Freestyle pilots who fly 7-inch quadcopters around concrete ruins hit things at speed. They need a bare frame that carries their own motors, boards, cameras, antennas and battery, protects the costly parts, and takes a new arm on site without disturbing the electronics. It is flown outdoors, in dust and wet grass, and packed in a rucksack. A small maker expects to sell 300 a year.

| Need | Target or limit |
|---|---|
| Propellers | 178 mm; 5 mm clear of each other and of the body |
| Motors | 34 mm across; four M3 screws, 16 to 19 mm between opposite ones |
| Thrust | 20 N per motor; motor seat rises at most 2 mm |
| Frame without propellers | at most 245 mm long, 320 mm wide, 60 mm high |
| Mass of bare frame | at most 190 g |
| Flight boards | M3 on 30.5 mm or 20 mm squares; 18 mm of height |
| Video transmitter | M2 on a 20 mm square; bay takes a 30 N press |
| Flight camera | 20 mm wide, two M2 a side, 8 mm apart; or 28 x 28 mm, side screws 8 mm behind the front and 10 mm ahead of the back |
| Camera tilt | 0 to 40 degrees up |
| Battery | 300 g at 10 g; 20 mm strap |
| Action camera | 160 g at 10 g, strapped above the nose |
| Blows | 100 N on the nose; 100 N sideways at a motor |
| Antennas | two video stalks, 3 to 3.5 mm; one receiver T antenna with a 5.5 mm hub |
| Arm change | at most four screws besides the motor's own, electronics left in place |
| Works cost | at most 60 euros |

---

**Where the rotors can stand**

The propellers fix the plan. Two 178 mm circles with 5 mm between them need 183 mm between motors. A square X is the obvious start, but the motor pads add about 37 mm to the length, so a 245 mm frame leaves only 208 mm between motors. With a nose that guards a camera and a tail that carries antennas, the circles then pass less than 3 mm from the body at both ends.

I flatten the X: 308 mm on the diagonal, at 53 degrees from the fore-and-aft line. That gives 185 mm fore and aft and 246 mm across. The tips clear each other by 7.4 mm and the body by about 18 mm. Over the pads the frame measures about 283 x 220 mm.

**Arms that break alone**

Arms and floor cut as one plate would save bolts, but one broken arm would scrap the floor and bring the electronics out. I use four separate arms, clamped between a 2 mm cross plate below and a 2.5 mm bottom plate above. Each arm has its own outer and inner M3 bolt. The roots butt at the centre, round a ninth bolt.

The bolts enter from below and end in press nuts in the bottom plate. The grip is 2 + 6 + 2.5 = 10.5 mm, so an M3 x 12 bolt ends flush with the 1.5 mm nut head. The screws that carry the boards have their heads sunk 0.15 mm inside the bottom plate's underside, so they never pass through an arm. Draw two bolts and the arm slides out sideways.

The arm is 6 mm thick and 12.5 mm wide, with 1.5 mm chamfers on both faces so that one article fits every corner. The motor sits 122 mm from the outer bolt. At full thrust the moment is 20 N x 122 mm = 2,440 N mm. Across the outer bolt hole about 10.4 mm of width is left, a section modulus of 63 mm³, so the stress is 39 MPa. A 100 N side blow gives 100 x 110 / 132 = 83 MPa where the shank begins.

**What the price does to the sheet**

At 300 a year, flat pieces routed from sheet need no tooling, and 60 euros leaves little for material. The candidates are phenolic laminate and plain-weave carbon-epoxy. Phenolic is cheap and light, routes cleanly and doesn't conduct under the boards. Carbon is about seven times as stiff.

I draw every routed piece in phenolic laminate, and the arm pays for it. With E at 7 GPa and I at 196 mm⁴, the seat rises 20 x 122³ / (3 x 7,000 x 196) = 8.8 mm, or a little less with the flared ends. The brief allows 2 mm. A thicker phenolic arm would need about 1.6 times the depth, and its mass. The same outline in carbon would rise about 1.3 mm. In phenolic this frame suits fitting and assembly, not flight. The routed pieces have to go to carbon before anyone flies it, and whether 60 euros can bear that is still open.

**Bay and deck**

Standoffs of 22 mm leave room for an 18 mm stack of boards. The four stack screws carry a steel nut on the plate and a nylon nut one board higher. The bottom plate has both board squares.

Behind the stack a 2 mm shelf stands on four 15 mm standoffs, with the transmitter's M2 square in the floor below it. A 30 N press at the middle of the bay gives 378 N mm. Three strips, 11 mm wide in all, carry it at about 52 MPa if they share evenly. The middle strip takes the press first and sees more.

The battery weighs 29.4 N at 10 g. Its centre lies between the front and middle standoffs, where the deck has 12.8 mm of material beside its openings: 308 / 8.5 = 36 MPa. The strap wraps the deck between two pairs of horns on its edges, just ahead of the middle standoffs. Silicone pads, 2 mm thick, keep the pack from sliding.

**A nose that takes the blow**

A one-piece moulded camera housing would need a large tool, and one crack would scrap it. I stand two 2 mm camera plates on edge, 28 mm apart, and put a 4 mm bumper inside each. Standoffs tie them across. The bumpers reach ahead of the camera and take 50 N each. A bought 28 mm standoff ties the rear, and the other three are the 20 mm length already used under the deck.

The gap serves both cameras. A 28 mm camera screws straight to the plates. A 20 mm one gets a 4 mm adapter on each side. Each adapter turns on an M2 screw, and a second screw in an arc slot clamps it; the slot's ends stop it at 0 and 45 degrees. There is no motor or bearing, since tilt is set by hand on the ground.

Screws alone would let the cage work loose on its clearance holes. So the tabs of the bottom plate and the front cage plate are 0.05 mm longer than their slots, and the front deck screws draw the camera plates down by another 0.05 mm. This costs care: the fit depends on accurate routing.

Above the camera, a rail outside each camera plate takes the action camera's strap. Each sees 7.8 N over 24.4 mm, which is 9 MPa in a 3.6 x 2.5 mm bar.

**Antennas and wires**

The antennas must bend in a crash, so both holders are TPU, injection moulded. One sits on the shelf's tail under the deck, with two tapered sockets. The other grips two nose standoffs and holds the T antenna in two loops. Their moulds are the only costly tools in the frame and weigh on 300 a year. The cover on the top standoff is cut from stock tube instead.

Motor wires run along the arms into the open sides. The camera lead passes between the front standoffs, and small holes in the nose take cable ties.

**Putting it together**

Press nuts, stack screws and standoffs go into the bottom plate first, because the arms cover the stack screws. The arms, the cross plate and its nine bolts follow, then the shelf. The left half of the cage is built on the bench and pushed on its tabs; the right half closes it piece by piece. The deck goes straight down and 1 mm forward under the rear cross standoff. The tail holder slides in from behind, its screws drop straight through, and the pads go on last. To reach the boards, take out six deck screws and draw the tail holder back.

**Check against the brief**

- Propeller clearance: met, 7.4 mm between tips and about 18 mm to the body.
- Motor fit: met; radial slots cover 16 to 19 mm.
- Seat rise at 20 N: missed, nearly 9 mm against 2 mm in phenolic laminate.
- Size: met, about 220 x 283 mm and 54 mm high.
- Mass: 168 g against 190 g, met in phenolic only. Carbon is denser, so the flying frame has to be weighed up again before release.
- Boards and transmitter: met; both squares, 22 mm of height, and the M2 square.
- Press on the bay: to be tested, because of the middle strip.
- Cameras and tilt: met for the 20 mm camera, 0 to 45 degrees. To be tested for the 28 mm one: its top corner passes the standoff cover by only 0.1 mm, and its screws have as much play in their holes. That can close the gap, so the cover must get thinner.
- Battery at 10 g: met in the deck, 36 MPa against about 100 MPa for phenolic in bending. The strap has just 20 mm between the front horns and the middle standoffs, which leaves no play: the horns must move forward, and its fit is to be tested.
- Action camera at 10 g: 9 MPa in the rails; the cage under them is to be tested.
- Blows: to be tested. At 83 MPa the arm has little margin in phenolic.
- Antennas: sockets and loops suit the sizes; grip to be tested.
- Arm change: met, two screws besides the motor's four.
- Dust, wet grass and rucksack: not shown. Blackened steel rusts in the wet, so the screws need a better finish; dust and packing are to be tested.
- Cost: not costed. One arm for four corners, untooled flat pieces and stock hardware serve it; the two moulds and the carbon needed for flight work against it. The carbon frame must be priced against 60 euros.

design.py (build123d, millimetres) builds the pieces and their assembly, and ends with product, the parts list, where each made piece names the folder of its shop programs. Its other words: bodies: what moves as one, the first standing still; joins: how the copies of a body hold; joints: a tree, each at 0 in the pose drawn; holds_by: the pair that keeps a setting, or hand, or load; stops: copies that meet at the end of a range; order: each copy with the way it comes from, and how far; show: about six seconds of the product at work; carries: the load of its use; yearly: how many are made in a year; spec: the ratings, loads, sizes and flows of such a product; tools: tool points with their payload.

FILE: design.py
"""The nose points to -x."""

import math

from build123d import *


# ---- Sheet
CARBON = "3K plain-weave carbon-epoxy sheet"
LAMINATE = "phenolic laminate"
ARM_T = 6
BOTTOM_T = 2.5
PLATE_T = 2  # cross, top, cage and camera plates, shelf
STRAP_T = 2.5
BUMPER_T = 4  # bumpers and camera adapters
PAD_RUBBER, PAD_T = "silicone", 2
EDGE_WALL = 1.5  # least laminate beside an M3 hole or its countersink
INSIDE_R = 1.2  # least inside corner, except in the camera plates' windows, for a 2 mm cutter
RELIEF_D = 1.8  # corner reliefs of tabs and slots, for a 1.5 mm cutter
TAB_PLAY = 0.1  # between two routed edges that don't bear
TAB_GRIP, TAB_LEAD = 0.05, 0.5  # a tab is so much longer than its slot, and its corners lead it in
NIP = 0.05  # the cage screws draw the camera plates on the shoulders, and the front deck screws draw them down on the bottom plate
SHEET_PLAY = 0.25  # a slot is wider than its sheet by this, on the side away from the standoffs

# ---- Fasteners; the M3 threads go in with medium threadlocker, which is not listed
M3, M3_CORE, M3_HOLE, M3_PITCH = 3, 2.5, 3.2, 0.5
M2, M2_HOLE, M2_PITCH = 2, 2.2, 0.4
BUTTON_D, BUTTON_H = 5.7, 1.65  # ISO 7380 M3
SUNK_D, SUNK_RIM = 6, 0.2  # DIN 7991 M3; its rim stands over a countersink of the head's own size
SINK_EAR_R = SUNK_D / 2 + EDGE_WALL
STACK_SINK_D = 6.7  # takes that head, or that of ISO 10642, under the surface
SMALL_HEAD_D, SMALL_HEAD_H, FLANGE_D, FLANGE_T = 3.5, 1.3, 4.7, 0.4  # flanged button head M2
TILT_SCREW_L = 5  # ends inside its insert, clear of the camera's side
INSERT_D, INSERT_L, INSERT_HEAD_D, INSERT_HEAD_H = 3.2, 3, 4.8, 0.5  # headed press-in insert M2; it ends under the face that is clamped
INSERT_SEAT_D, INSERT_SEAT_DEPTH = 5, 0.7  # keeps that head off the camera
NUT_AF, NUT_H = 5.5, 2.4  # ISO 4032 M3
PRESS_NUT_D, PRESS_NUT_H, PRESS_NUT_HOLE, PRESS_NUT_SHANK = 5.56, 1.5, 4.25, 1.5  # broaching nut KF2-M3, for laminates

# ---- Heights; the frame rests on the heads of its arm bolts
BAY_H = 22
SHELF_H = 15
SPACER_L = BAY_H - SHELF_H - PLATE_T  # from the shelf's tail to the top plate, inside the antenna holder
Z_CROSS = BUTTON_H
Z_ARM = Z_CROSS + PLATE_T
Z_BOTTOM = Z_ARM + ARM_T
Z_BAY = Z_BOTTOM + BOTTOM_T
Z_SHELF = Z_BAY + SHELF_H
Z_TOP = Z_BAY + BAY_H
Z_DECK = Z_TOP + PLATE_T

# ---- Rotor axes: a flattened X
DIAGONAL = 308
MOTOR_BEARING = 53  # degrees from the fore-and-aft line
MOTOR = (DIAGONAL / 2 * math.cos(math.radians(MOTOR_BEARING)), DIAGONAL / 2 * math.sin(math.radians(MOTOR_BEARING)))
MOTOR_SCREWS = (16, 19)  # motor seat: four M3, with 16 to 19 between opposite screws
SHAFT_RELIEF_D = 6.5

# ---- Places in plan (x, y), mirrored about the centre line
OUTER_BOLT = (22.5, 23.5)
INNER_BOLT = (15.5, 4)
STACK, SMALL_STACK = 30.5, 20  # board squares 30.5 x 30.5 and 20 x 20, both M3
STACK_NUT_RISE = 6  # the upper nuts, of nylon, grip their threads one board higher
FRONT_POST = (-26.5, 8.5)
MID_POST = (29, 11.5)
SHELF_POST = (35.5, 14.5)
TAIL_POST = (86, 9.5)
VIDEO_X = 62  # middle of the video transmitter's 20 x 20 square
BRACKET_HOLE = (VIDEO_X - STACK / 2, STACK / 2)
TIE_HOLES, TIE_HOLE_D = [(-54.5, 7), (-37, 7)], 2.7

# ---- Arm; its own x runs from the outer bolt to the motor
ARM_L = math.dist(OUTER_BOLT, MOTOR)
ARM_ANGLE = math.degrees(math.atan2(MOTOR[1] - OUTER_BOLT[1], MOTOR[0] - OUTER_BOLT[0]))
ARM_W = 12.5
SHANK = (12, ARM_L - 20.5)  # the straight part
ARM_CHAMFER = 1.5
CHAMFER_FADES = (16, 11)  # run-outs along the flares of root and pad
SIDE_PRONG = [(-5, 18.5), (-3.5, 18.5)]  # from the motor's axis
PAD_VALLEY, PAD_VALLEY_R = (3.5, 12), 10
END_PRONG = [(15, 11), (15.5, 9)]
PAD_NOTCH = 8.5
PRONG_R = 0.6
ROOT_GAP = 0.05  # from each root to the two centre lines
ROOT_CORNER = (12, 21.5)
ROOT = [(11.5, 18), (ROOT_GAP, 7), (ROOT_GAP, ROOT_GAP), (20, ROOT_GAP)]  # in plan; the four roots butt

# ---- Cage; places are (x, height over the bottom plate)
CAGE_W = 28  # takes a 28 x 28 camera on FULL_PIVOT, with the adapters off
CAMERA_W = CAGE_W - 2 * BUMPER_T  # takes a 20 mm camera between the adapters
TOP_TIE, REAR_TIE, LOW_TIE, NOSE_TIE = (-55.5, 37.5), (-33, 28), (-69, 1), (-79.5, 6)
BOSS_R = 3.8
FRONT_TAB = (-60, -50.5)
REAR_TAB_X = -42
DECK_TAB = (-35, -27.5)
PIVOT = (-50.5, 14)  # of the adapters
FULL_PIVOT = (-52.5, 17.5)  # a 28 x 28 camera with 8 of body ahead of its side screws and 10 behind tilts through TILT_RANGE here
TILT, TILT_RANGE = 40, (0, 45)
LOCK_R, LOCK_ANGLE = 6.5, 75  # the lock screw, from the pivot, at no tilt; both screws are eased to set the tilt
CAMERA_SCREW = (-9.5, 4)  # from the pivot, and mirrored: a 20 mm digital camera has two M2 a side, 8 apart
CAMERA_HEAD_D, CAMERA_HEAD_DEPTH = 4, 1.5
CAGE_TIE_HOLE = (-36.5, 3)
STRAP_BAR_W = 3.6

# ---- Bought standoffs, spacers and cup washers
POST_D = 5
POST_THREAD = 8  # depth
POST_CHAMFER = 0.2  # outside, and at the mouths of the threads
WASHER_D, WASHER_T, WASHER_EDGE = 8, 2, 0.4

# ---- Soft pieces
SOFT = "TPU"
SQUEEZE = 0.1  # of a soft face against a plate
GRIP_BORE, GRIP_MOUTH = POST_D - 0.2, POST_D + 0.2  # a bore on a standoff narrows from its lead-in to its grip
COVER_D, COVER_L = 8, CAMERA_W + 0.5  # stock tube 8 x 5, squeezed between the bumpers
SLEEVE_D = 7.8
SLEEVE_L = CAMERA_W + 2 * SQUEEZE
CHEEK_W = 3.6
LOOP, LOOP_D, LOOP_BORE = (-74.5, -3.5), 9, 5.2  # stretches over the 5.5 hub of a T antenna
COLLAR_D, COLLAR_H = 9, BAY_H - SHELF_H
SHELF_END_R = M3_HOLE / 2 + EDGE_WALL  # the shelf's tail reaches so far past its holes, under the collars' skirt
SHELF_END = (TAIL_POST[0] + SHELF_END_R, TAIL_POST[1] + SHELF_END_R)
SHELF_FLANK_X = 84
STEM_X, STEM_T, STEM_W = 89.5, 2.8, 7.5
STEM_FRONT, STEM_BACK = STEM_X - STEM_T / 2, STEM_X + STEM_T / 2
FORK_H, CURL_R = 19.5, 6  # from that height the right branch curls forward
SOCKET_D, SOCKET_H = 6, 6
SOCKET_MOUTH, SOCKET_GRIP = 3.6, 2.8  # stretches on a video antenna's stalk of 3 to 3.5
RIGHT_SOCKET = (79.5, 10, FORK_H)  # the middle of its underside
LEFT_SOCKET = (92, -10.5, 18)
BRANCH_Y = TAIL_POST[1] - SUNK_D / 2 - 0.2
BAR_EDGE = [(STEM_FRONT, 3, 2), (TAIL_POST[0], 5.2, 0), (*TAIL_POST, 0), (TAIL_POST[0] + COLLAR_D / 2 - 0.1, TAIL_POST[1], 0), (STEM_BACK, STEM_W / 2, 0)]  # between the collars
FORK = [(-STEM_W / 2, COLLAR_H, 0), (STEM_W / 2, COLLAR_H, 0), (STEM_W / 2, 15, 4), (BRANCH_Y, 18, 2), (BRANCH_Y, FORK_H, 0), (0, FORK_H, 1.5),
        (-5, LEFT_SOCKET[2] + SOCKET_H, 4), (LEFT_SOCKET[1], LEFT_SOCKET[2] + SOCKET_H, 0), (LEFT_SOCKET[1], FORK_H, 0), (-STEM_W / 2, FORK_H, 2.5)]  # (y, z, radius)
FORK_PLAN = [(STEM_FRONT, TAIL_POST[1], 0), (STEM_FRONT, -5, 4), (90.5, -9, 0), (93.5, -9, 0), (STEM_BACK, -5, 4), (STEM_BACK, TAIL_POST[1], 0)]
CURL_PLAN = [(STEM_BACK, 1, 0), (STEM_BACK, BRANCH_Y, 0), (85, BRANCH_Y, 3), (*RIGHT_SOCKET[:2], 0), (78, 7.5, 0), (84, 3.2, 6)]

# ---- Outlines, as corners (x, y, radius); of a symmetric piece, the half at +y
HALF_GAP = CAGE_W / 2 + NIP  # the shoulders
TAB_END = CAGE_W / 2 + PLATE_T
WAIST, EAR = (0, 10, 16.5), (25.5, 32.5, 5.1)
BOTTOM_EDGE = [(FRONT_TAB[0], TAB_END, TAB_LEAD), (FRONT_TAB[1], TAB_END, TAB_LEAD), (FRONT_TAB[1], HALF_GAP, 0), (REAR_TAB_X, HALF_GAP, 0), (REAR_TAB_X, TAB_END, TAB_LEAD),
               (-30, TAB_END, 4), (-EAR[0], *EAR[1:]), WAIST, EAR, (29, 19.5, 4), (42.5, 17, 5), (48, 19.5, 3.2), (52, 14, 6), (84, 11, 0), (89.5, 8, 0), (86, 0, 8)]
BOTTOM_WINDOWS = [[(38, 2, 1.2), (50, 2, 1.2), (50, 5.5, 2), (47, 11, 2), (42.5, 11, 2), (38, 4.5, 1.2)],
                  [(54, 2, 1.2), (60, 2, 1.5), (64, 7, 1.2), (63.5, 10, 1.2), (56, 10.5, 2), (54, 7, 2)],
                  [(65, 2, 1.2), (81.5, 2, 1.2), (81.5, 7.5, 1.2), (76, 8, 1.5), (72, 6, 3), (68.5, 7.5, 1.5)]]
CROSS_EDGE = [WAIST, (22.5, 30, 4.5), (29, 24.5, 4.5), (23.5, 12.5, 20), (20, 0, 5)]  # a quarter
CROSS_WINDOW = [(0, 6, 1.2), (6.5, 13, 1.2), (-6.5, 13, 1.2)]
CAGE_PLATE_EDGE = [(DECK_TAB[0], TAB_END, TAB_LEAD), (DECK_TAB[1], TAB_END, TAB_LEAD), (DECK_TAB[1], HALF_GAP, 0), (-22, HALF_GAP, 1.5)]
DECK_FLANK = [(35, 17.5, 1.5), (40.5, 14, 8), (48, 12.5, 20), (76.5, 10.5, 1)]
DECK_NOSE = (FRONT_POST[0] - SINK_EAR_R, CAGE_W / 2 - SHEET_PLAY)  # under the rear tie, between the camera plates
TOP_EDGE = [(*DECK_NOSE, 1), (-20.5, DECK_NOSE[1], 3), (-14, 12, 12), (-4, 13, 15), (3, 20, 1.2), (6.5, 15, 3), (31, MID_POST[1] + SINK_EAR_R + 0.1, 4), (34.5, 19.5, 1.2), *DECK_FLANK[1:], (77, 7.5, 1.5), (84, 7.5, 0), (88.5, 7.5, 0), (86, 0, 6)]
SPINE = 2
DECK_WINDOWS = [[(13, SPINE, 1.2), (24.5, SPINE, 1.2), (25.5, 6, 1.5), (23.5, 11, 1.2), (9.5, 11, 1.2)],
                [(33, SPINE, 1.2), (40.5, SPINE, 1.2), (43.5, 9, 1.2), (34, 11.5, 1.2), (32, 6, 1.5)],
                [(45.5, SPINE, 1.2), (66.5, SPINE, 1.2), (66.5, 7.5, 1.2), (49, 9, 1.2)]]
PAD_EDGE = [(10, 0, 3), (6, 10.5, 3), (5.5, 15, 0.6), (25.5, 15, 0.6), (25.5, 11, 0.6), DECK_WINDOWS[0][-1], *DECK_WINDOWS[0][:2], (27, 6.5, 1), (30.5, 6.5, 1),
            *DECK_WINDOWS[1][:3], (32, 12, 0.6), (32, 15.5, 0.6), *DECK_FLANK, (76.5, 5.5, 0.6), (69.5, 5.5, 1)]
NOSE_PAD_EDGE = [(-20, 10, 0.6), (-6.5, 2.5, 1.2)]
SHELF_EDGE = [(43, 0, 8), (33.5, 12, 0), (37, 18, 0), (44.5, 11.5, 10), (70, 11.5, 5), (75, 16, 2.5), (SHELF_FLANK_X, 16, 1),
              (SHELF_FLANK_X, SHELF_END[1], INSIDE_R), (*SHELF_END, SHELF_END_R)]
SHELF_WINDOW = [(46, 2, 1.2), (77, 2, 1.2), (77, 8, 2.5), (43.5, 8, 1.2)]
CAMERA_PLATE_EDGE = [(-71, -1.5, 0), (-64.5, -5.5, 4), (-41, -5.5, 2), (-38.5, -BOTTOM_T - SHEET_PLAY, 0.3), (REAR_TAB_X - TAB_PLAY, -BOTTOM_T - SHEET_PLAY, 0), (REAR_TAB_X - TAB_PLAY, 0, 0),
                     (-33.5, 0, 0.5), (-33.5, 9, 8), (-24, 18, 6), (-21.5, 20, 1), (-21, 23.5, 1), (-31, 31, 0), (-35.5, 30, 0), (-39.5, 27, 4), (-50, 31, 4), (-53, 37, 0),
                     (-58.5, 36, 0), (-56, 28, 12), (-57.5, 15.5, 15), (-65, 5.5, 6), (-70, 4.5, 0)]
CAMERA_PLATE_WINDOWS = [[(-53, 23, 0.9), (-47, 23, 5), (-43, 21, 2), (-39.5, 21, 0.9), (-40, 23.5, 0.9), (-53, 28.5, 0.9)],
                        [(-42.5, 15, 0.9), (-34.5, 11, 0.9), (-33, 15.5, 0.9), (-40.5, 19, 0.9)],
                        [(-48.5, 2, 1.2), (-45.5, 2, 1.5), (-36.5, 8.5, 0.9), (-45.5, 13, 1.2), (-48.5, 10.5, 1.5)],
                        [(-62.5, 4.5, 0.9), (-55, 3, 3), (-52, 3.5, 1.2), (-52, 10.5, 1.5), (-56, 13, 0.9)]]
BUMPER_NUB = (-73.5, 26)
BUMPER_EDGE = [(-58, 40, 0), (-71, 27, 2), (*BUMPER_NUB, 0.9), (-74, 23.5, 3), (-78, 16.5, 30), (-82, 7.5, 0), (-81, 3, 0), (-70.5, -2, 0), (-68, 4.5, 0),
               (-77, 5.5, 2.6), (-70, 21.5, 40), (-61, 32.5, 12), (-55.5, 35, 0)]
ADAPTER_EDGE = [(-12.7, -8.7, 3.2), (3, -2.8, 3.6), (6.5, 11, 3.6), (-12.7, 6.7, 3.2)]  # from the pivot, at no tilt


def polar(centre, radius, angle):
    return centre[0] + radius * math.cos(math.radians(angle)), centre[1] + radius * math.sin(math.radians(angle))


def pair(*places):
    """Each place and its mirror about the centre line."""
    return [(x, side * y) for x, y in places for side in (1, -1)]


def four(x, y):
    return pair((x, y), (-x, y))


def flipped(corners):
    return [(x, -y, r) for x, y, r in reversed(corners)]


def whole(half):
    """A symmetric outline from its half at +y."""
    return half + flipped([corner for corner in half if corner[1]])


def on_arm(x, y):
    """A place in plan, in the arm's own coordinates."""
    return tuple((Vector(x, y) - Vector(OUTER_BOLT)).rotate(Axis.Z, -ARM_ANGLE))[:2]


def nearest(shape, place):
    return shape.vertices().sort_by_distance((*place[:2], 0))[0]


def outline(corners):
    """A polygon whose corners each have a radius."""
    area = sum(a[0] * b[1] - a[1] * b[0] for a, b in zip(corners, corners[1:] + corners[:1]))
    with BuildSketch(mode=Mode.PRIVATE) as sketch:
        Polygon(*[corner[:2] for corner in (corners if area > 0 else corners[::-1])], align=None)
        for corner in corners:
            if corner[2]:
                fillet(nearest(sketch, corner), corner[2])
    return sketch.sketch


def inside_corners(sketch):
    """The sharp corners that a cutter can't reach, as where a boss meets an edge."""
    face, found = sketch.faces()[0], []
    for vertex in face.vertices():
        ways = [edge.tangent_at(0) if (edge @ 0 - Vector(vertex)).length < 1e-4 else -edge.tangent_at(1) for edge in face.edges() if not edge.is_closed and any(vertex.is_same(v) for v in edge.vertices())]
        if len(ways) == 2 and (ways[0] + ways[1]).length > 0.01 and not face.is_inside(Vector(vertex) + (ways[0] + ways[1]).normalized() * 0.05):
            found.append(vertex)
    return found


# ---- Arm
def arm_flanks():
    """The two sides of the shank, each as (side, root flare, pad flare); a flare starts at the shank."""
    flanks = []
    for side, root_end in ((1, ROOT_CORNER), (-1, ROOT[-1])):
        y = side * ARM_W / 2
        root = Edge.make_tangent_arc((SHANK[0], y, 0), (-1, 0, 0), (*on_arm(*root_end), 0))
        pad = Edge.make_tangent_arc((SHANK[1], y, 0), (1, 0, 0), (ARM_L + SIDE_PRONG[0][0], side * SIDE_PRONG[0][1], 0))
        flanks.append((side, root, pad))
    return flanks


def arm_sketch():
    with BuildSketch(mode=Mode.PRIVATE) as sketch:
        with BuildLine():
            for side, root, pad in arm_flanks():
                add([root, pad])
                Line(root @ 0, pad @ 0)
                Polyline(*[(ARM_L + x, side * y) for x, y in (*SIDE_PRONG, PAD_VALLEY, *END_PRONG)])
            ThreePointArc((ARM_L + END_PRONG[1][0], END_PRONG[1][1]), (ARM_L + PAD_NOTCH, 0), (ARM_L + END_PRONG[1][0], -END_PRONG[1][1]))
            Polyline(*[on_arm(*corner) for corner in (ROOT_CORNER, *ROOT)])
        make_face()
        for x, y in pair(*SIDE_PRONG, *END_PRONG):
            fillet(nearest(sketch, (ARM_L + x, y)), PRONG_R)
        for x, y in pair(PAD_VALLEY):
            fillet(nearest(sketch, (ARM_L + x, y)), PAD_VALLEY_R)
        fillet(nearest(sketch, on_arm(*ROOT[0])), 2)
        with Locations(on_arm(0, 0), on_arm(*OUTER_BOLT), on_arm(*INNER_BOLT)):
            Circle(M3_HOLE / 2, mode=Mode.SUBTRACT)
        with Locations((ARM_L, 0)):
            Circle(SHAFT_RELIEF_D / 2, mode=Mode.SUBTRACT)
            with PolarLocations(sum(MOTOR_SCREWS) / 4, 4, start_angle=45):
                SlotCenterToCenter((MOTOR_SCREWS[1] - MOTOR_SCREWS[0]) / 2, M3_HOLE, mode=Mode.SUBTRACT)
    return sketch.sketch


def chamfer_section(at, out, size):
    """What a chamfer of that size takes off the arm's upper edge."""
    at, up, over = at + Vector(0, 0, ARM_T), Vector(0, 0, 1), 0.5
    return Face(Wire.make_polygon([at - out * (size + over) + up * over, at + out * over + up * over, at + out * over - up * (size + over)]))


def make_arm():
    """Chamfered on both faces, so that one arm serves all four corners."""
    with BuildPart() as bevels:
        for side, *flares in arm_flanks():
            loft([chamfer_section(flare @ 0, Vector(0, side, 0), ARM_CHAMFER) for flare in flares])
            for flare, fade, way in zip(flares, CHAMFER_FADES, (-side, side)):
                steps = [(k / 4 * fade / flare.length, ARM_CHAMFER - k / 4 * (ARM_CHAMFER + 0.1)) for k in range(5)]
                loft([chamfer_section(flare @ t, (flare % t).rotate(Axis.Z, 90 * way), size) for t, size in steps])
        mirror(about=Plane.XY.offset(ARM_T / 2))
    with BuildPart() as arm:
        extrude(arm_sketch(), ARM_T, dir=(0, 0, 1))
        add(bevels.part, mode=Mode.SUBTRACT)
    return arm.part


# ---- Level plates
ARM_BOLTS = [*four(*OUTER_BOLT), *four(*INNER_BOLT), (0, 0)]
STACK_SCREWS = four(STACK / 2, STACK / 2)
STACK_HOLES = STACK_SCREWS + four(SMALL_STACK / 2, SMALL_STACK / 2)
POSTS = pair(FRONT_POST, MID_POST, TAIL_POST, SHELF_POST)
DECK_SCREWS = pair(FRONT_POST, MID_POST, TAIL_POST)


def make_cross_plate():
    """Clamps the arm roots from below"""
    with BuildPart() as plate:
        with BuildSketch():
            add(outline(whole([(-x, y, r) for x, y, r in CROSS_EDGE[:0:-1]] + CROSS_EDGE)))
            for window in (CROSS_WINDOW, flipped(CROSS_WINDOW)):
                add(outline(window), mode=Mode.SUBTRACT)
            with Locations(*ARM_BOLTS):
                Circle(M3_HOLE / 2, mode=Mode.SUBTRACT)
        extrude(amount=PLATE_T)
    return plate.part


def make_bottom_plate():
    """Drawn underside up. The stack screws go in before the arms and lie just under that face, so an arm slides out sideways once its two bolts are drawn."""
    with BuildPart() as plate:
        with BuildSketch() as sketch:
            add(outline(whole(BOTTOM_EDGE)))
            with Locations(*pair(TAIL_POST)):
                Circle(SINK_EAR_R)
            fillet([v for v in inside_corners(sketch) if v.X > REAR_TAB_X + 1], 2)
            with Locations(*pair((FRONT_TAB[1] + RELIEF_D / 2, HALF_GAP), (REAR_TAB_X - RELIEF_D / 2, HALF_GAP))):
                Circle(RELIEF_D / 2, mode=Mode.SUBTRACT)
            for window in BOTTOM_WINDOWS:
                add([outline(window), outline(flipped(window))], mode=Mode.SUBTRACT)
            for places, d in (
                (ARM_BOLTS, PRESS_NUT_HOLE),
                (POSTS + pair(BRACKET_HOLE), M3_HOLE),
                (pair(*TIE_HOLES), TIE_HOLE_D),
                ([(VIDEO_X + x, y) for x, y in four(SMALL_STACK / 2, SMALL_STACK / 2)], M2_HOLE),
            ):
                with Locations(*places):
                    Circle(d / 2, mode=Mode.SUBTRACT)
        extrude(amount=BOTTOM_T)
        with Locations(*[(x, y, BOTTOM_T) for x, y in STACK_HOLES]):
            CounterSinkHole(M3_HOLE / 2, STACK_SINK_D / 2, counter_sink_angle=90)
    return plate.part


def make_cage_plate():
    """Lies under the nose of the top plate. The front deck screws draw it on its standoffs, and its tabs then clamp the camera plates down on the bottom plate."""
    with BuildPart() as plate:
        with BuildSketch():
            add(outline(whole(CAGE_PLATE_EDGE)))
            with Locations(*pair((DECK_TAB[1] + RELIEF_D / 2, HALF_GAP))):
                Circle(RELIEF_D / 2, mode=Mode.SUBTRACT)
            with Locations(*pair(FRONT_POST)):
                Circle(M3_HOLE / 2, mode=Mode.SUBTRACT)
        extrude(amount=PLATE_T)
    return plate.part


def make_top_plate():
    with BuildPart() as plate:
        with BuildSketch() as sketch:
            add(outline(whole(TOP_EDGE)))
            with Locations(*pair(TAIL_POST)):
                Circle(SINK_EAR_R)
            fillet(inside_corners(sketch), INSIDE_R)
            for window in DECK_WINDOWS:
                add([outline(window), outline(flipped(window))], mode=Mode.SUBTRACT)
        extrude(amount=PLATE_T)
        with Locations(*[(x, y, PLATE_T) for x, y in DECK_SCREWS]):
            CounterSinkHole(M3_HOLE / 2, SUNK_D / 2, counter_sink_angle=90)
    return plate.part


def make_shelf():
    """Stands on four short standoffs; the tail screws of the top plate clamp its tail through two spacers."""
    with BuildPart() as plate:
        with BuildSketch() as sketch:
            add(outline(whole(SHELF_EDGE)))
            with Locations(*pair(SHELF_POST)):
                Circle(SINK_EAR_R)
            fillet(inside_corners(sketch), INSIDE_R)
            with Locations(*pair(TAIL_POST)):
                Circle(M3_HOLE / 2, mode=Mode.SUBTRACT)
            add([outline(SHELF_WINDOW), outline(flipped(SHELF_WINDOW))], mode=Mode.SUBTRACT)
        extrude(amount=PLATE_T)
        with Locations(*[(x, y, PLATE_T) for x, y in pair(SHELF_POST)]):
            CounterSinkHole(M3_HOLE / 2, SUNK_D / 2, counter_sink_angle=90)
    return plate.part


def make_battery_pad():
    with BuildPart() as pad:
        with BuildSketch():
            add(outline(whole(PAD_EDGE)))
            add([outline(DECK_WINDOWS[2]), outline(flipped(DECK_WINDOWS[2]))], mode=Mode.SUBTRACT)
        extrude(amount=PAD_T)
    return pad.part


def make_nose_pad():
    with BuildPart() as pad:
        extrude(outline(whole(NOSE_PAD_EDGE)), PAD_T)
    return pad.part


# ---- Cage plates, drawn flat: y is the height over the bottom plate
def tab_slot(x0, x1, y0, y1):
    """A slot that grips the ends of a tab from x0 to x1, with a relief at each corner."""
    x0, x1 = x0 + TAB_GRIP / 2, x1 - TAB_GRIP / 2
    with BuildSketch(mode=Mode.PRIVATE) as sketch:
        with Locations(((x0 + x1) / 2, (y0 + y1) / 2)):
            Rectangle(x1 - x0, y1 - y0)
            with GridLocations(x1 - x0 - RELIEF_D, y1 - y0, 2, 2):
                Circle(RELIEF_D / 2)
    return sketch.sketch


def make_camera_plate():
    with BuildPart() as plate:
        with BuildSketch() as sketch:
            add(outline(CAMERA_PLATE_EDGE))
            with Locations(TOP_TIE, REAR_TIE, LOW_TIE):
                Circle(BOSS_R)
            fillet([v for v in inside_corners(sketch) if abs(v.X - REAR_TAB_X) > 1], INSIDE_R)
            with Locations(*[(REAR_TAB_X - TAB_PLAY + RELIEF_D / 2, y) for y in (0, -BOTTOM_T - SHEET_PLAY)]):
                Circle(RELIEF_D / 2, mode=Mode.SUBTRACT)
            add([tab_slot(*FRONT_TAB, -BOTTOM_T - SHEET_PLAY, 0), tab_slot(*DECK_TAB, BAY_H - PLATE_T + NIP, BAY_H + SHEET_PLAY)], mode=Mode.SUBTRACT)
            add([outline(window) for window in CAMERA_PLATE_WINDOWS], mode=Mode.SUBTRACT)
            spare = math.degrees((M2_HOLE - M2) / 2 / LOCK_R)  # the slot's ends are the stops
            SlotArc(Edge.make_three_point_arc(*[polar(PIVOT, LOCK_R, LOCK_ANGLE - tilt) for tilt in (TILT_RANGE[0] + spare, sum(TILT_RANGE) / 2, TILT_RANGE[1] - spare)]), M2_HOLE, mode=Mode.SUBTRACT)
            for places, d in (([TOP_TIE, REAR_TIE, LOW_TIE], M3_HOLE), ([PIVOT, FULL_PIVOT, CAGE_TIE_HOLE], M2_HOLE)):
                with Locations(*places):
                    Circle(d / 2, mode=Mode.SUBTRACT)
        extrude(amount=PLATE_T)
    return plate.part


def make_bumper():
    with BuildPart() as bumper:
        with BuildSketch() as sketch:
            add(outline(BUMPER_EDGE))
            with Locations(TOP_TIE, NOSE_TIE, LOW_TIE):
                Circle(BOSS_R)
            fillet(inside_corners(sketch), INSIDE_R)
            with Locations(TOP_TIE, NOSE_TIE, LOW_TIE):
                Circle(M3_HOLE / 2, mode=Mode.SUBTRACT)
        extrude(amount=BUMPER_T)
    return bumper.part


STRAP_SPAN = math.dist(TOP_TIE, REAR_TIE)
STRAP_SLOPE = math.degrees(math.atan2(REAR_TIE[1] - TOP_TIE[1], REAR_TIE[0] - TOP_TIE[0]))


def make_strap_plate():
    """The rail under which an action camera's strap passes."""
    with BuildPart() as plate:
        with BuildSketch() as sketch:
            with Locations((0, -0.2)):
                Rectangle(STRAP_SPAN, STRAP_BAR_W, align=Align.MIN)
            with Locations((0, 0), (STRAP_SPAN, 0)):
                Circle(BOSS_R)
            fillet(inside_corners(sketch), 2)
            with Locations((0, 0), (STRAP_SPAN, 0)):
                Circle(M3_HOLE / 2, mode=Mode.SUBTRACT)
        extrude(amount=STRAP_T)
    return plate.part


ADAPTER_INSERTS = [(0, 0), polar((0, 0), LOCK_R, LOCK_ANGLE)]


def make_left_adapter():
    """Tilts on the camera plate by two inserts, headed on the camera's side. Two sunk M2 screws make it one with the camera; the lower is reached at full tilt, the upper at none."""
    with BuildPart() as adapter:
        extrude(outline(ADAPTER_EDGE), BUMPER_T)
        with Locations(*[Location(at, (180, 0, 0)) for at in ADAPTER_INSERTS]):
            CounterBoreHole(INSERT_D / 2, INSERT_SEAT_D / 2, INSERT_SEAT_DEPTH)
        with Locations(*[(x, y, BUMPER_T) for x, y in pair(CAMERA_SCREW)]):
            CounterBoreHole(M2_HOLE / 2, CAMERA_HEAD_D / 2, CAMERA_HEAD_DEPTH)
    return adapter.part


def make_right_adapter():
    with BuildPart() as adapter:
        add(mirror(make_left_adapter(), Plane.YZ, mode=Mode.PRIVATE))
    return adapter.part


# ---- Soft pieces
def make_standoff_cover():
    with BuildPart() as cover:
        with BuildSketch():
            Circle(COVER_D / 2)
            Circle(POST_D / 2, mode=Mode.SUBTRACT)
        extrude(amount=COVER_L)
    return cover.part


def tapered_bore(at, z0, d0, z1, d1):
    """What a core pin leaves, from z0 up to z1."""
    return Solid.make_cone(d0 / 2, d1 / 2, z1 - z0, Plane((*at[:2], z0)))


def sleeve_bores():
    """The nose standoff's bore grips in its middle."""
    return [tapered_bore(NOSE_TIE, 0, GRIP_MOUTH, SLEEVE_L / 2, GRIP_BORE), tapered_bore(NOSE_TIE, SLEEVE_L / 2, GRIP_BORE, SLEEVE_L, GRIP_MOUTH)]


def make_nose_holder():
    """A sleeve on the nose standoff, and two cheeks that reach to the low standoff and carry the T antenna's loops."""
    with BuildPart() as holder:
        with BuildSketch(Plane.XY, Plane.XY.offset(SLEEVE_L - CHEEK_W)):
            with Locations(NOSE_TIE, LOW_TIE):
                Circle(SLEEVE_D / 2)
            with Locations(LOOP):
                Circle(LOOP_D / 2)
            Polygon(NOSE_TIE, polar(LOOP, LOOP_D / 2, 185), polar(LOOP, LOOP_D / 2, -10), LOW_TIE, align=None)
        extrude(amount=CHEEK_W)
        with BuildSketch():
            with Locations(NOSE_TIE):
                Circle(SLEEVE_D / 2)
        extrude(amount=SLEEVE_L)
        add(sleeve_bores(), mode=Mode.SUBTRACT)
        add([tapered_bore(LOW_TIE, 0, GRIP_MOUTH, CHEEK_W, GRIP_BORE), tapered_bore(LOW_TIE, SLEEVE_L - CHEEK_W, GRIP_BORE, SLEEVE_L, GRIP_MOUTH)], mode=Mode.SUBTRACT)
        with Locations(LOOP):
            Hole(LOOP_BORE / 2)
    return holder.part


RECESS_H = PLATE_T - SQUEEZE


def shelf_recess():
    """The room for the shelf's tail under the collars, open to the front."""
    front, skirt = TAIL_POST[0] - COLLAR_D, SHELF_FLANK_X + INSIDE_R
    return outline(whole([(front, TAIL_POST[1] + COLLAR_D, 0), (skirt, TAIL_POST[1] + COLLAR_D, 0), (skirt, SHELF_END[1], 0), (*SHELF_END, SHELF_END_R)]))


def collar_bores():
    return [tapered_bore(at, RECESS_H, GRIP_MOUTH, COLLAR_H, GRIP_BORE) for at in pair(TAIL_POST)]


def socket_bores():
    return [tapered_bore(at, at[2], SOCKET_GRIP, at[2] + SOCKET_H, SOCKET_MOUTH) for at in (LEFT_SOCKET, RIGHT_SOCKET)]


def curl_side(radius):
    """Seen from the side: what lies under the right branch's curl, out to that radius."""
    front, back, low, top = RIGHT_SOCKET[0] - SOCKET_D, STEM_BACK - CURL_R + radius, FORK_H - 0.5, FORK_H + radius
    return Plane.XZ * outline([(front, low, 0), (back, low, 0), (back, top, radius), (front, top, 0)])


def make_tail_holder():
    """Two collars that sit on the shelf's tail, round its spacers, and a Y for two video antennas. It slides in from behind."""
    with BuildPart() as fork:
        extrude(Plane.YZ.offset(STEM_FRONT) * outline(FORK), SOCKET_D)
        extrude(outline(FORK_PLAN), FORK_H + CURL_R, mode=Mode.INTERSECT)
    with BuildPart() as curl:
        extrude(outline(CURL_PLAN), FORK_H + CURL_R)
        extrude(curl_side(CURL_R) - curl_side(CURL_R - STEM_T), RIGHT_SOCKET[1], both=True, mode=Mode.INTERSECT)
    with BuildPart() as holder:
        with BuildSketch():
            with Locations(*pair(TAIL_POST)):
                Circle(COLLAR_D / 2)
            add(outline(whole(BAR_EDGE)))
        extrude(amount=COLLAR_H)
        extrude(shelf_recess(), RECESS_H, mode=Mode.SUBTRACT)
        add([fork.part, curl.part])
        with Locations(LEFT_SOCKET, RIGHT_SOCKET):
            Cylinder(SOCKET_D / 2, SOCKET_H, align=(Align.CENTER, Align.CENTER, Align.MIN))
        add(collar_bores() + socket_bores(), mode=Mode.SUBTRACT)
    return holder.part


# ---- Bought parts
def screw(d, length, head, key, socket):
    """A socket screw from its head's half section; the shank points to -z."""
    top = max(z for _, z in head)
    with BuildPart() as part:
        with BuildSketch(Plane.XZ):
            with BuildLine():
                Polyline((0, top), (0, -length), (0.4 * d, -length), (d / 2, 0.1 * d - length), *head[:-1])
                RadiusArc(head[-2], head[-1], -d) if head[-1][0] < head[-2][0] else Line(head[-2], head[-1])
                Line(head[-1], (0, top))
            make_face()
        revolve(axis=Axis.Z)
        with BuildSketch(Plane.XY.offset(top)):
            RegularPolygon(key / 2, 6, major_radius=False)
        extrude(amount=-socket, mode=Mode.SUBTRACT)
    return part.part


def make_button_screw(length):
    return screw(M3, length, [(M3 / 2, 0), (BUTTON_D / 2, 0), (BUTTON_D / 2, 0.25), (1.2, BUTTON_H)], 2, 1.1)


def make_sunk_screw(length):
    """The origin is where the cone meets the rim; the length includes the head."""
    return screw(M3, length - SUNK_RIM, [(M3 / 2, (M3 - SUNK_D) / 2), (SUNK_D / 2, 0), (SUNK_D / 2, SUNK_RIM)], 2, 1.2)


def make_tilt_screw():
    return screw(M2, TILT_SCREW_L, [(M2 / 2, 0), (FLANGE_D / 2, 0), (FLANGE_D / 2, FLANGE_T), (SMALL_HEAD_D / 2, FLANGE_T), (0.85, SMALL_HEAD_H)], 1.3, 0.9)


def make_nut():
    with BuildPart() as nut:
        with BuildSketch():
            RegularPolygon(NUT_AF / 2, 6, major_radius=False)
        extrude(amount=NUT_H)
        with BuildSketch(Plane.XZ):
            Polygon((M3 / 2, 0), (NUT_AF / 2, 0), (NUT_AF / 2 + 0.5, 0.35), (NUT_AF / 2 + 0.5, NUT_H - 0.35), (NUT_AF / 2, NUT_H), (M3 / 2, NUT_H), align=None)
        revolve(axis=Axis.Z, mode=Mode.INTERSECT)
    return nut.part


def make_press_nut():
    """The knurled shank, 4.68 over its teeth, broaches the plate; it is drawn plain at the hole's size"""
    with BuildPart() as nut:
        Cylinder(PRESS_NUT_D / 2, PRESS_NUT_H, align=(Align.CENTER, Align.CENTER, Align.MIN))
        Cylinder(PRESS_NUT_HOLE / 2, PRESS_NUT_SHANK, align=(Align.CENTER, Align.CENTER, Align.MAX))
        Hole(M3 / 2)
    return nut.part


def make_insert():
    """The origin is under the head. The knurl is drawn plain at the hole's size"""
    with BuildPart() as insert:
        Cylinder(INSERT_HEAD_D / 2, INSERT_HEAD_H, align=(Align.CENTER, Align.CENTER, Align.MIN))
        Cylinder(INSERT_D / 2, INSERT_L, align=(Align.CENTER, Align.CENTER, Align.MAX))
        Hole(M2 / 2)
    return insert.part


def standoff_threads(length):
    """From and to, along the standoff; a short one is tapped right through."""
    return [(0, length)] if length <= 2 * POST_THREAD else [(0, POST_THREAD), (length, length - POST_THREAD)]


def make_standoff(length):
    """The knurl, by which it is held against its screws, is drawn plain"""
    with BuildPart() as post:
        Cylinder(POST_D / 2, length, align=(Align.CENTER, Align.CENTER, Align.MIN))
        Hole(M3_CORE / 2)
        for start, end in standoff_threads(length):
            with Locations((0, 0, (start + end) / 2)):
                Cylinder(M3 / 2, abs(end - start), mode=Mode.SUBTRACT)
        ends = post.faces().sort_by(Axis.Z)
        chamfer(ends[0].edges() + ends[-1].edges(), POST_CHAMFER)
    return post.part


def make_spacer():
    with BuildPart() as spacer:
        Cylinder(POST_D / 2, SPACER_L, align=(Align.CENTER, Align.CENTER, Align.MIN))
        chamfer(spacer.edges().filter_by(GeomType.CIRCLE), POST_CHAMFER)
        Hole(M3_HOLE / 2)
    return spacer.part


def make_cup_washer():
    with BuildPart() as washer:
        Cylinder(WASHER_D / 2, WASHER_T, align=(Align.CENTER, Align.CENTER, Align.MIN))
        fillet(washer.edges().filter_by(GeomType.CIRCLE).sort_by(Axis.Z)[-1], WASHER_EDGE)
        with Locations((0, 0, WASHER_T)):
            CounterSinkHole(M3_HOLE / 2, SUNK_D / 2, counter_sink_angle=90)
    return washer.part


# ---- Placing
SIDES = (-1, 1)  # left, right
DOWN = Rot(180, 0, 0)


def upright(y, at=(0, 0)):
    """A flat piece stood up in the cage; its thickness runs from y toward -y."""
    return Pos(at[0], y, Z_BAY + at[1]) * Rot(90, 0, 0)


def beside(inner, thickness):
    """The y at which upright() puts the left and the right copy of a cage plate."""
    return -inner, inner + thickness


def outward(side, y, at):
    """On a cage screw's axis, y out from the centre line, with z pointing outward."""
    return Pos(at[0], side * y, Z_BAY + at[1]) * Rot(-90 * side, 0, 0)

Y_CAMERA_PLATE = CAGE_W / 2 + PLATE_T
Y_STRAP = Y_CAMERA_PLATE + STRAP_T
CAGE_SEATS = [(TOP_TIE, Y_STRAP), (LOW_TIE, Y_CAMERA_PLATE), (NOSE_TIE, CAGE_W / 2), (REAR_TIE, Y_STRAP)]
LOCK = polar(PIVOT, LOCK_R, LOCK_ANGLE - TILT)

if __name__ == "__main__":
    arm, camera_plate, bumper, strap_plate = make_arm(), make_camera_plate(), make_bumper(), make_strap_plate()
    post_15, post_20, post_22, post_28 = [make_standoff(length) for length in (SHELF_H, CAMERA_W, BAY_H, CAGE_W)]
    spacer, washer, insert = make_spacer(), make_cup_washer(), make_insert()
    button = {length: make_button_screw(length) for length in (8, 12)}
    sunk = {length: make_sunk_screw(length) for length in (8, 10, 12, 14, 16, 20)}
    tilt_screw, nut, press_nut = make_tilt_screw(), make_nut(), make_press_nut()
    arm_place = Pos(*OUTER_BOLT, -ARM_T / 2) * Rot(0, 0, ARM_ANGLE)
    assembly = Compound(children=[
        Pos(0, 0, Z_BAY) * DOWN * make_bottom_plate(),  # Bottom plate-1
        *[Pos(0, 0, Z_ARM + ARM_T / 2) * Rot(*turn) * arm_place * arm for turn in ((0, 0, 0), (180, 0, 0), (0, 180, 0), (0, 0, 180))],  # Arm
        Pos(0, 0, Z_CROSS) * make_cross_plate(),  # Cross plate-1
        *[Pos(x, y, Z_BAY) * press_nut for x, y in ARM_BOLTS],  # Press nut
        *[Pos(x, y, Z_CROSS) * DOWN * button[12] for x, y in ARM_BOLTS],  # Arm bolt
        *[Pos(x, y, Z_BOTTOM + (STACK_SINK_D - SUNK_D) / 2) * DOWN * sunk[20] for x, y in STACK_SCREWS],  # Stack screw
        *[Pos(x, y, Z_BAY) * nut for x, y in STACK_SCREWS],  # Stack nut
        *[Pos(x, y, Z_BAY + STACK_NUT_RISE) * nut for x, y in STACK_SCREWS],  # Board nut
        *[Pos(x, y, Z_BAY) * post_20 for x, y in pair(FRONT_POST)],  # Standoff 20
        *[Pos(x, y, Z_BAY) * post_22 for x, y in pair(MID_POST)],  # Standoff 22
        *[Pos(x, y, Z_BAY) * post_15 for x, y in pair(SHELF_POST, TAIL_POST)],  # Standoff 15
        *[Pos(x, y, Z_BOTTOM) * DOWN * button[8] for x, y in POSTS],  # Standoff screw
        Pos(0, 0, Z_SHELF) * make_shelf(),  # Rear shelf-1
        Pos(0, 0, Z_SHELF) * make_tail_holder(),  # Twin antenna holder-1
        *[Pos(x, y, Z_TOP - SPACER_L) * spacer for x, y in pair(TAIL_POST)],  # Tail spacer
        Pos(0, 0, Z_TOP - PLATE_T) * make_cage_plate(),  # Front cage plate-1
        Pos(0, 0, Z_TOP) * make_top_plate(),  # Top plate-1
        *[Pos(x, y, Z_SHELF + PLATE_T) * sunk[8] for x, y in pair(SHELF_POST)],  # Deck screw
        *[Pos(x, y, Z_DECK) * sunk[8] for x, y in pair(MID_POST)],  # Deck screw
        *[Pos(x, y, Z_DECK) * sunk[16] for x, y in pair(TAIL_POST)],  # Tail deck screw
        *[Pos(x, y, Z_DECK) * sunk[10] for x, y in pair(FRONT_POST)],  # Front deck screw
        Pos(0, 0, Z_DECK) * make_battery_pad(),  # Battery pad-1
        Pos(0, 0, Z_DECK) * make_nose_pad(),  # Nose pad-1
        *[upright(y) * camera_plate for y in beside(CAGE_W / 2, PLATE_T)],  # Camera plate
        *[upright(y) * bumper for y in beside(CAMERA_W / 2, BUMPER_T)],  # Bumper
        *[upright(y, TOP_TIE) * Rot(0, 0, STRAP_SLOPE) * strap_plate for y in beside(Y_CAMERA_PLATE, STRAP_T)],  # Strap plate
        *[upright(CAMERA_W / 2, at) * post_20 for at in (TOP_TIE, LOW_TIE, NOSE_TIE)],  # Standoff 20
        upright(CAGE_W / 2, REAR_TIE) * post_28,  # Standoff 28-1
        upright(COVER_L / 2, TOP_TIE) * make_standoff_cover(),  # Standoff cover-1
        upright(SLEEVE_L / 2) * make_nose_holder(),  # T-antenna holder-1
        *[outward(side, y, at) * washer for side in SIDES for at, y in CAGE_SEATS],  # Cup washer
        *[outward(side, y + WASHER_T, at) * sunk[16] for side in SIDES for at, y in CAGE_SEATS[:1]],  # Top cage screw
        *[outward(side, y + WASHER_T, at) * sunk[14] for side in SIDES for at, y in CAGE_SEATS[1:2]],  # Low cage screw
        *[outward(side, y + WASHER_T, at) * sunk[12] for side in SIDES for at, y in CAGE_SEATS[2:]],  # Short cage screw
        upright(-CAMERA_W / 2, PIVOT) * Rot(0, 0, -TILT) * make_left_adapter(),  # Left camera adapter-1
        upright(CAMERA_W / 2, PIVOT) * Rot(0, 0, -TILT) * Rot(0, 180, 0) * make_right_adapter(),  # Right camera adapter-1
        *[outward(side, CAMERA_W / 2 + INSERT_SEAT_DEPTH, at) * DOWN * insert for side in SIDES for at in (PIVOT, LOCK)],  # Tilt insert
        *[outward(side, Y_CAMERA_PLATE, at) * tilt_screw for side in SIDES for at in (PIVOT, LOCK)],  # Tilt screw
    ])


# ---- Product
def copies(piece, *numbers):
    return [f"{piece}-{n}" for n in numbers]


def tapped(d, pitch, start, end, male=False):
    return {"male": male, "d": d, "pitch": pitch, "from": [0, 0, start], "to": [0, 0, end]}


def carbon(folder):
    return {"folder": folder, "material": LAMINATE, "finish": "#202022 plastic"}


def aluminium(name, colour="#1c1d20", **more):
    return {"bought": name, "material": "aluminium 6061-T6", "finish": f"{colour} anodised", **more}


def post(length):
    return aluminium(f"knurled round standoff M3 x {length}, {POST_D} across", threads=[tapped(M3, M3_PITCH, *ends) for ends in standoff_threads(length)])


def soft(folder):
    return {"folder": folder, "material": SOFT, "finish": "#ff8f0a plastic"}


def black(name, **more):
    return {"bought": name, "finish": "blackened steel", **more}


def countersunk(length):
    return black(f"countersunk socket screw DIN 7991 M3x{length}, class 12.9", material="alloy steel 42CrMo4", threads=[tapped(M3, M3_PITCH, (M3 - SUNK_D) / 2, SUNK_RIM - length, male=True)])


UP, BELOW, LEFT, RIGHT = [0, 0, 1], [0, 0, -1], [0, -1, 0], [0, 1, 0]
BATTERY_KG, ACTION_CAMERA_KG, PULL_OUT_G = 0.3, 0.16, 10  # a six-cell pack; the load factor at the bottom of a dive
THRUST, KNOCK, FINGER = 20, 100, 30  # newtons: one 7-inch rotor at full throttle, a blow on the nose, a press on the shelf
TILT_LIMITS = [limit - TILT for limit in TILT_RANGE]
CAGE_SCREWS = [name for n in (1, 2) for name in (f"Top cage screw-{n}", f"Low cage screw-{n}", *copies("Short cage screw", 2 * n - 1, 2 * n))]  # as the cup washers are counted

product = {
    "name": "7-inch FPV quadcopter frame",
    "yearly": 300,  # a small maker's lot
    "pieces": {
        "Arm": carbon("arm"),
        "Cross plate": carbon("cross_plate"),
        "Bottom plate": carbon("bottom_plate"),
        "Top plate": carbon("top_plate"),
        "Front cage plate": carbon("cage_plate"),
        "Rear shelf": carbon("shelf"),
        "Camera plate": carbon("camera_plate"),
        "Bumper": carbon("bumper"),
        "Strap plate": carbon("strap_plate"),
        "Left camera adapter": carbon("left_adapter"),
        "Right camera adapter": carbon("right_adapter"),
        **{f"Standoff {length}": post(length) for length in (SHELF_H, CAMERA_W, BAY_H, CAGE_W)},
        "Tail spacer": aluminium(f"round spacer for M3, {POST_D} across, {SPACER_L} long"),
        "Cup washer": aluminium(f"countersunk cup washer for M3, {WASHER_D} x {WASHER_T}", "#f0752a"),
        "Standoff cover": soft("standoff_cover"),
        "T-antenna holder": soft("nose_holder"),
        "Twin antenna holder": soft("tail_holder"),
        "Battery pad": {"folder": "battery_pad", "material": PAD_RUBBER, "finish": "black rubber"},
        "Nose pad": {"folder": "nose_pad", "material": PAD_RUBBER, "finish": "black rubber"},
        "Press nut": black("knurled broaching nut KF2-M3", material="free-cutting steel 11SMnPb30", threads=[tapped(M3, M3_PITCH, PRESS_NUT_H, -PRESS_NUT_SHANK)]),
        "Arm bolt": black("ISO7380 M3x12"),
        "Stack screw": countersunk(20),
        "Standoff screw": black("ISO7380 M3x8"),
        "Stack nut": black("ISO4032 M3"),
        "Board nut": {"bought": "nylon hexagon nut DIN 934 M3", "material": "PA6", "finish": "black plastic", "threads": [tapped(M3, M3_PITCH, 0, NUT_H)]},
        "Deck screw": countersunk(8),
        "Front deck screw": countersunk(10),
        "Tail deck screw": countersunk(16),
        "Short cage screw": countersunk(12),
        "Low cage screw": countersunk(14),
        "Top cage screw": countersunk(16),
        "Tilt insert": black("headed knurled press-in insert M2, for laminates", material="free-cutting steel 11SMnPb30", threads=[tapped(M2, M2_PITCH, INSERT_HEAD_H, -INSERT_L)]),
        "Tilt screw": black(f"flanged button head socket screw M2x{TILT_SCREW_L} with nylon locking patch, class 12.9", material="alloy steel 42CrMo4", threads=[tapped(M2, M2_PITCH, 0, -TILT_SCREW_L, male=True)]),
    },
    "bodies": {  # the buyer's camera makes one body of the two cradles
        "frame": ["Bottom plate-1"],
        "left cradle": ["Left camera adapter-1", *copies("Tilt insert", 1, 2), *copies("Tilt screw", 1, 2)],
        "right cradle": ["Right camera adapter-1", *copies("Tilt insert", 3, 4), *copies("Tilt screw", 3, 4)],
    },
    "joins": [
        *[[name, "Bottom plate-1", "press"] for name in copies("Press nut", *range(1, 10))],
        *[[name, "Left camera adapter-1", "press"] for name in copies("Tilt insert", 1, 2)],
        *[[name, "Right camera adapter-1", "press"] for name in copies("Tilt insert", 3, 4)],
        *[["Twin antenna holder-1", name, "press"] for name in copies("Tail spacer", 1, 2)],
        *[["T-antenna holder-1", name, "press"] for name in copies("Standoff 20", 4, 5)],
        ["Battery pad-1", "Top plate-1", "glue"],  # both pads come with a self-adhesive backing
        ["Nose pad-1", "Top plate-1", "glue"],
    ],
    "joints": [
        {"name": f"{side} camera tilt", "type": "hinge", "on": "frame", "moves": f"{side} cradle", "at": [PIVOT[0], way * CAGE_W / 2, Z_BAY + PIVOT[1]], "axis": [0, 1, 0],
         "range": TILT_LIMITS, "holds_by": [f"Tilt screw-{2 * n}", f"Camera plate-{n}"]}
        for n, side, way in ((1, "left", -1), (2, "right", 1))
    ],
    "stops": [{"joint": f"{side} camera tilt", "at": limit, "between": [f"Tilt screw-{2 * n}", f"Camera plate-{n}"]} for n, side in ((1, "left"), (2, "right")) for limit in TILT_LIMITS],
    "order": [
        {"put": ["Bottom plate-1"]},
        {"put": copies("Press nut", *range(1, 10)), "from": UP, "travel": 5},
        {"put": copies("Stack screw", 1, 2, 3, 4), "from": BELOW, "travel": 25},
        {"put": copies("Stack nut", 1, 2, 3, 4), "from": UP, "travel": 22},
        {"put": copies("Board nut", 1, 2, 3, 4), "from": UP, "travel": 16},
        {"put": [*copies("Standoff 20", 1, 2), *copies("Standoff 22", 1, 2), *copies("Standoff 15", 1, 2, 3, 4)], "from": UP, "travel": 25},
        {"put": copies("Standoff screw", *range(1, 9)), "from": BELOW, "travel": 12},
        *[{"put": [name], "from": way, "travel": 30} for name, way in zip(copies("Arm", 1, 2, 3, 4), (RIGHT, LEFT, RIGHT, LEFT))],
        {"put": ["Cross plate-1"], "from": BELOW, "travel": 10},
        {"put": copies("Arm bolt", *range(1, 10)), "from": BELOW, "travel": 16},
        {"put": ["Rear shelf-1"], "from": UP, "travel": 12},
        {"put": copies("Deck screw", 1, 2), "from": UP, "travel": 14},
        *[{"group": name, "steps": [{"put": [name]}, {"put": [f"Cup washer-{n}"], "from": RIGHT if n <= len(CAGE_SEATS) else LEFT, "travel": 18}]}  # each washer rides on its screw
          for n, name in enumerate(CAGE_SCREWS, 1)],
        *[{"group": f"{side} adapter", "steps": [{"put": [f"{side.capitalize()} camera adapter-1"]}, {"put": copies("Tilt insert", *numbers), "from": way, "travel": 6}]}
          for side, numbers, way in (("left", (1, 2), RIGHT), ("right", (3, 4), LEFT))],
        {"group": "left cage", "steps": [
            {"put": ["Camera plate-1"]},
            {"put": ["Front cage plate-1"], "from": RIGHT, "travel": 10},
            {"put": ["@left adapter"], "from": RIGHT, "travel": 10},
            {"put": copies("Tilt screw", 1, 2), "from": LEFT, "travel": 10},
            {"put": ["Strap plate-1"], "from": LEFT, "travel": 10},
            *[{"put": [f"@{name}"], "from": LEFT, "travel": 20} for name in ("Top cage screw-1", "Short cage screw-2")],
            {"put": ["Standoff 28-1"], "from": RIGHT, "travel": 12},
            {"put": ["@Low cage screw-1"], "from": LEFT, "travel": 20},
            {"put": ["Bumper-1"], "from": RIGHT, "travel": 15},
            {"put": copies("Standoff 20", 3, 4), "from": RIGHT, "travel": 12},
            {"put": ["@Short cage screw-1"], "from": LEFT, "travel": 20},
            {"put": ["Standoff 20-5"], "from": RIGHT, "travel": 12},
            {"put": ["Standoff cover-1", "T-antenna holder-1"], "from": RIGHT, "travel": 25},
        ]},
        {"put": ["@left cage"], "path": [[0, -4, 0], [-45, 0, 0]]},
        {"put": ["Bumper-2"], "from": RIGHT, "travel": 15},  # held until its nose screw is in
        {"put": ["@Short cage screw-3"], "from": RIGHT, "travel": 20},
        {"group": "right cage", "steps": [
            {"put": ["Camera plate-2"]},
            {"put": ["@right adapter"], "from": LEFT, "travel": 10},
            {"put": copies("Tilt screw", 3, 4), "from": RIGHT, "travel": 10},
        ]},
        {"put": ["@right cage"], "from": RIGHT, "travel": 15},
        {"put": ["@Low cage screw-2"], "from": RIGHT, "travel": 20},
        {"put": ["Strap plate-2"], "from": RIGHT, "travel": 10},  # held until its first screw is in
        *[{"put": [f"@{name}"], "from": RIGHT, "travel": 20} for name in ("Top cage screw-2", "Short cage screw-4")],
        {"put": ["Top plate-1"], "path": [[1, 0, 0], [0, 0, 25]]},  # straight down, then its nose goes under the rear tie
        {"put": [*copies("Deck screw", 3, 4), *copies("Front deck screw", 1, 2)], "from": UP, "travel": 14},
        {"group": "tail", "steps": [{"put": ["Twin antenna holder-1"]}, {"put": copies("Tail spacer", 1, 2), "from": BELOW, "travel": 10}]},
        {"put": ["@tail"], "from": [1, 0, 0], "travel": 20},
        {"put": copies("Tail deck screw", 1, 2), "from": UP, "travel": 36},
        {"put": ["Battery pad-1", "Nose pad-1"], "from": UP, "travel": 6},
    ],
    "show": [{"move": {"left camera tilt": tilt, "right camera tilt": tilt}, "seconds": seconds} for tilt, seconds in ((TILT_LIMITS[0], 2.5), (TILT_LIMITS[1], 2.5), (0, 1))],
    "tools": [{"on": "Top plate-1", "at": [15, 0, Z_DECK + PAD_T], "payload_kg": BATTERY_KG}],
    "carries": [{"on": ["Battery pad-1", "Nose pad-1"], "newtons": 9.81 * PULL_OUT_G * BATTERY_KG}],
    "spec": {
        "grams": 168,
        "mates": [["Bottom plate-1", f"holes {STACK}"], ["Bottom plate-1", f"holes {SMALL_STACK}"]],
        "loads": [
            *[{"on": name, "newtons": THRUST, "way": UP, "at": [*at, Z_BOTTOM]} for name, at in zip(copies("Arm", 1, 2, 3, 4), four(*MOTOR))],
            *[{"on": f"Bumper-{n}", "newtons": KNOCK / 2, "way": [1, 0, 0], "at": [BUMPER_NUB[0], side * (CAMERA_W + BUMPER_T) / 2, Z_BAY + BUMPER_NUB[1]]} for n, side in enumerate(SIDES, 1)],
            *[{"on": name, "newtons": 9.81 * PULL_OUT_G * ACTION_CAMERA_KG / 2, "way": BELOW} for name in copies("Strap plate", 1, 2)],  # in flight
            {"on": "Rear shelf-1", "newtons": FINGER, "way": BELOW, "at": [VIDEO_X, 0, Z_SHELF + PLATE_T]},
        ],
    },
}
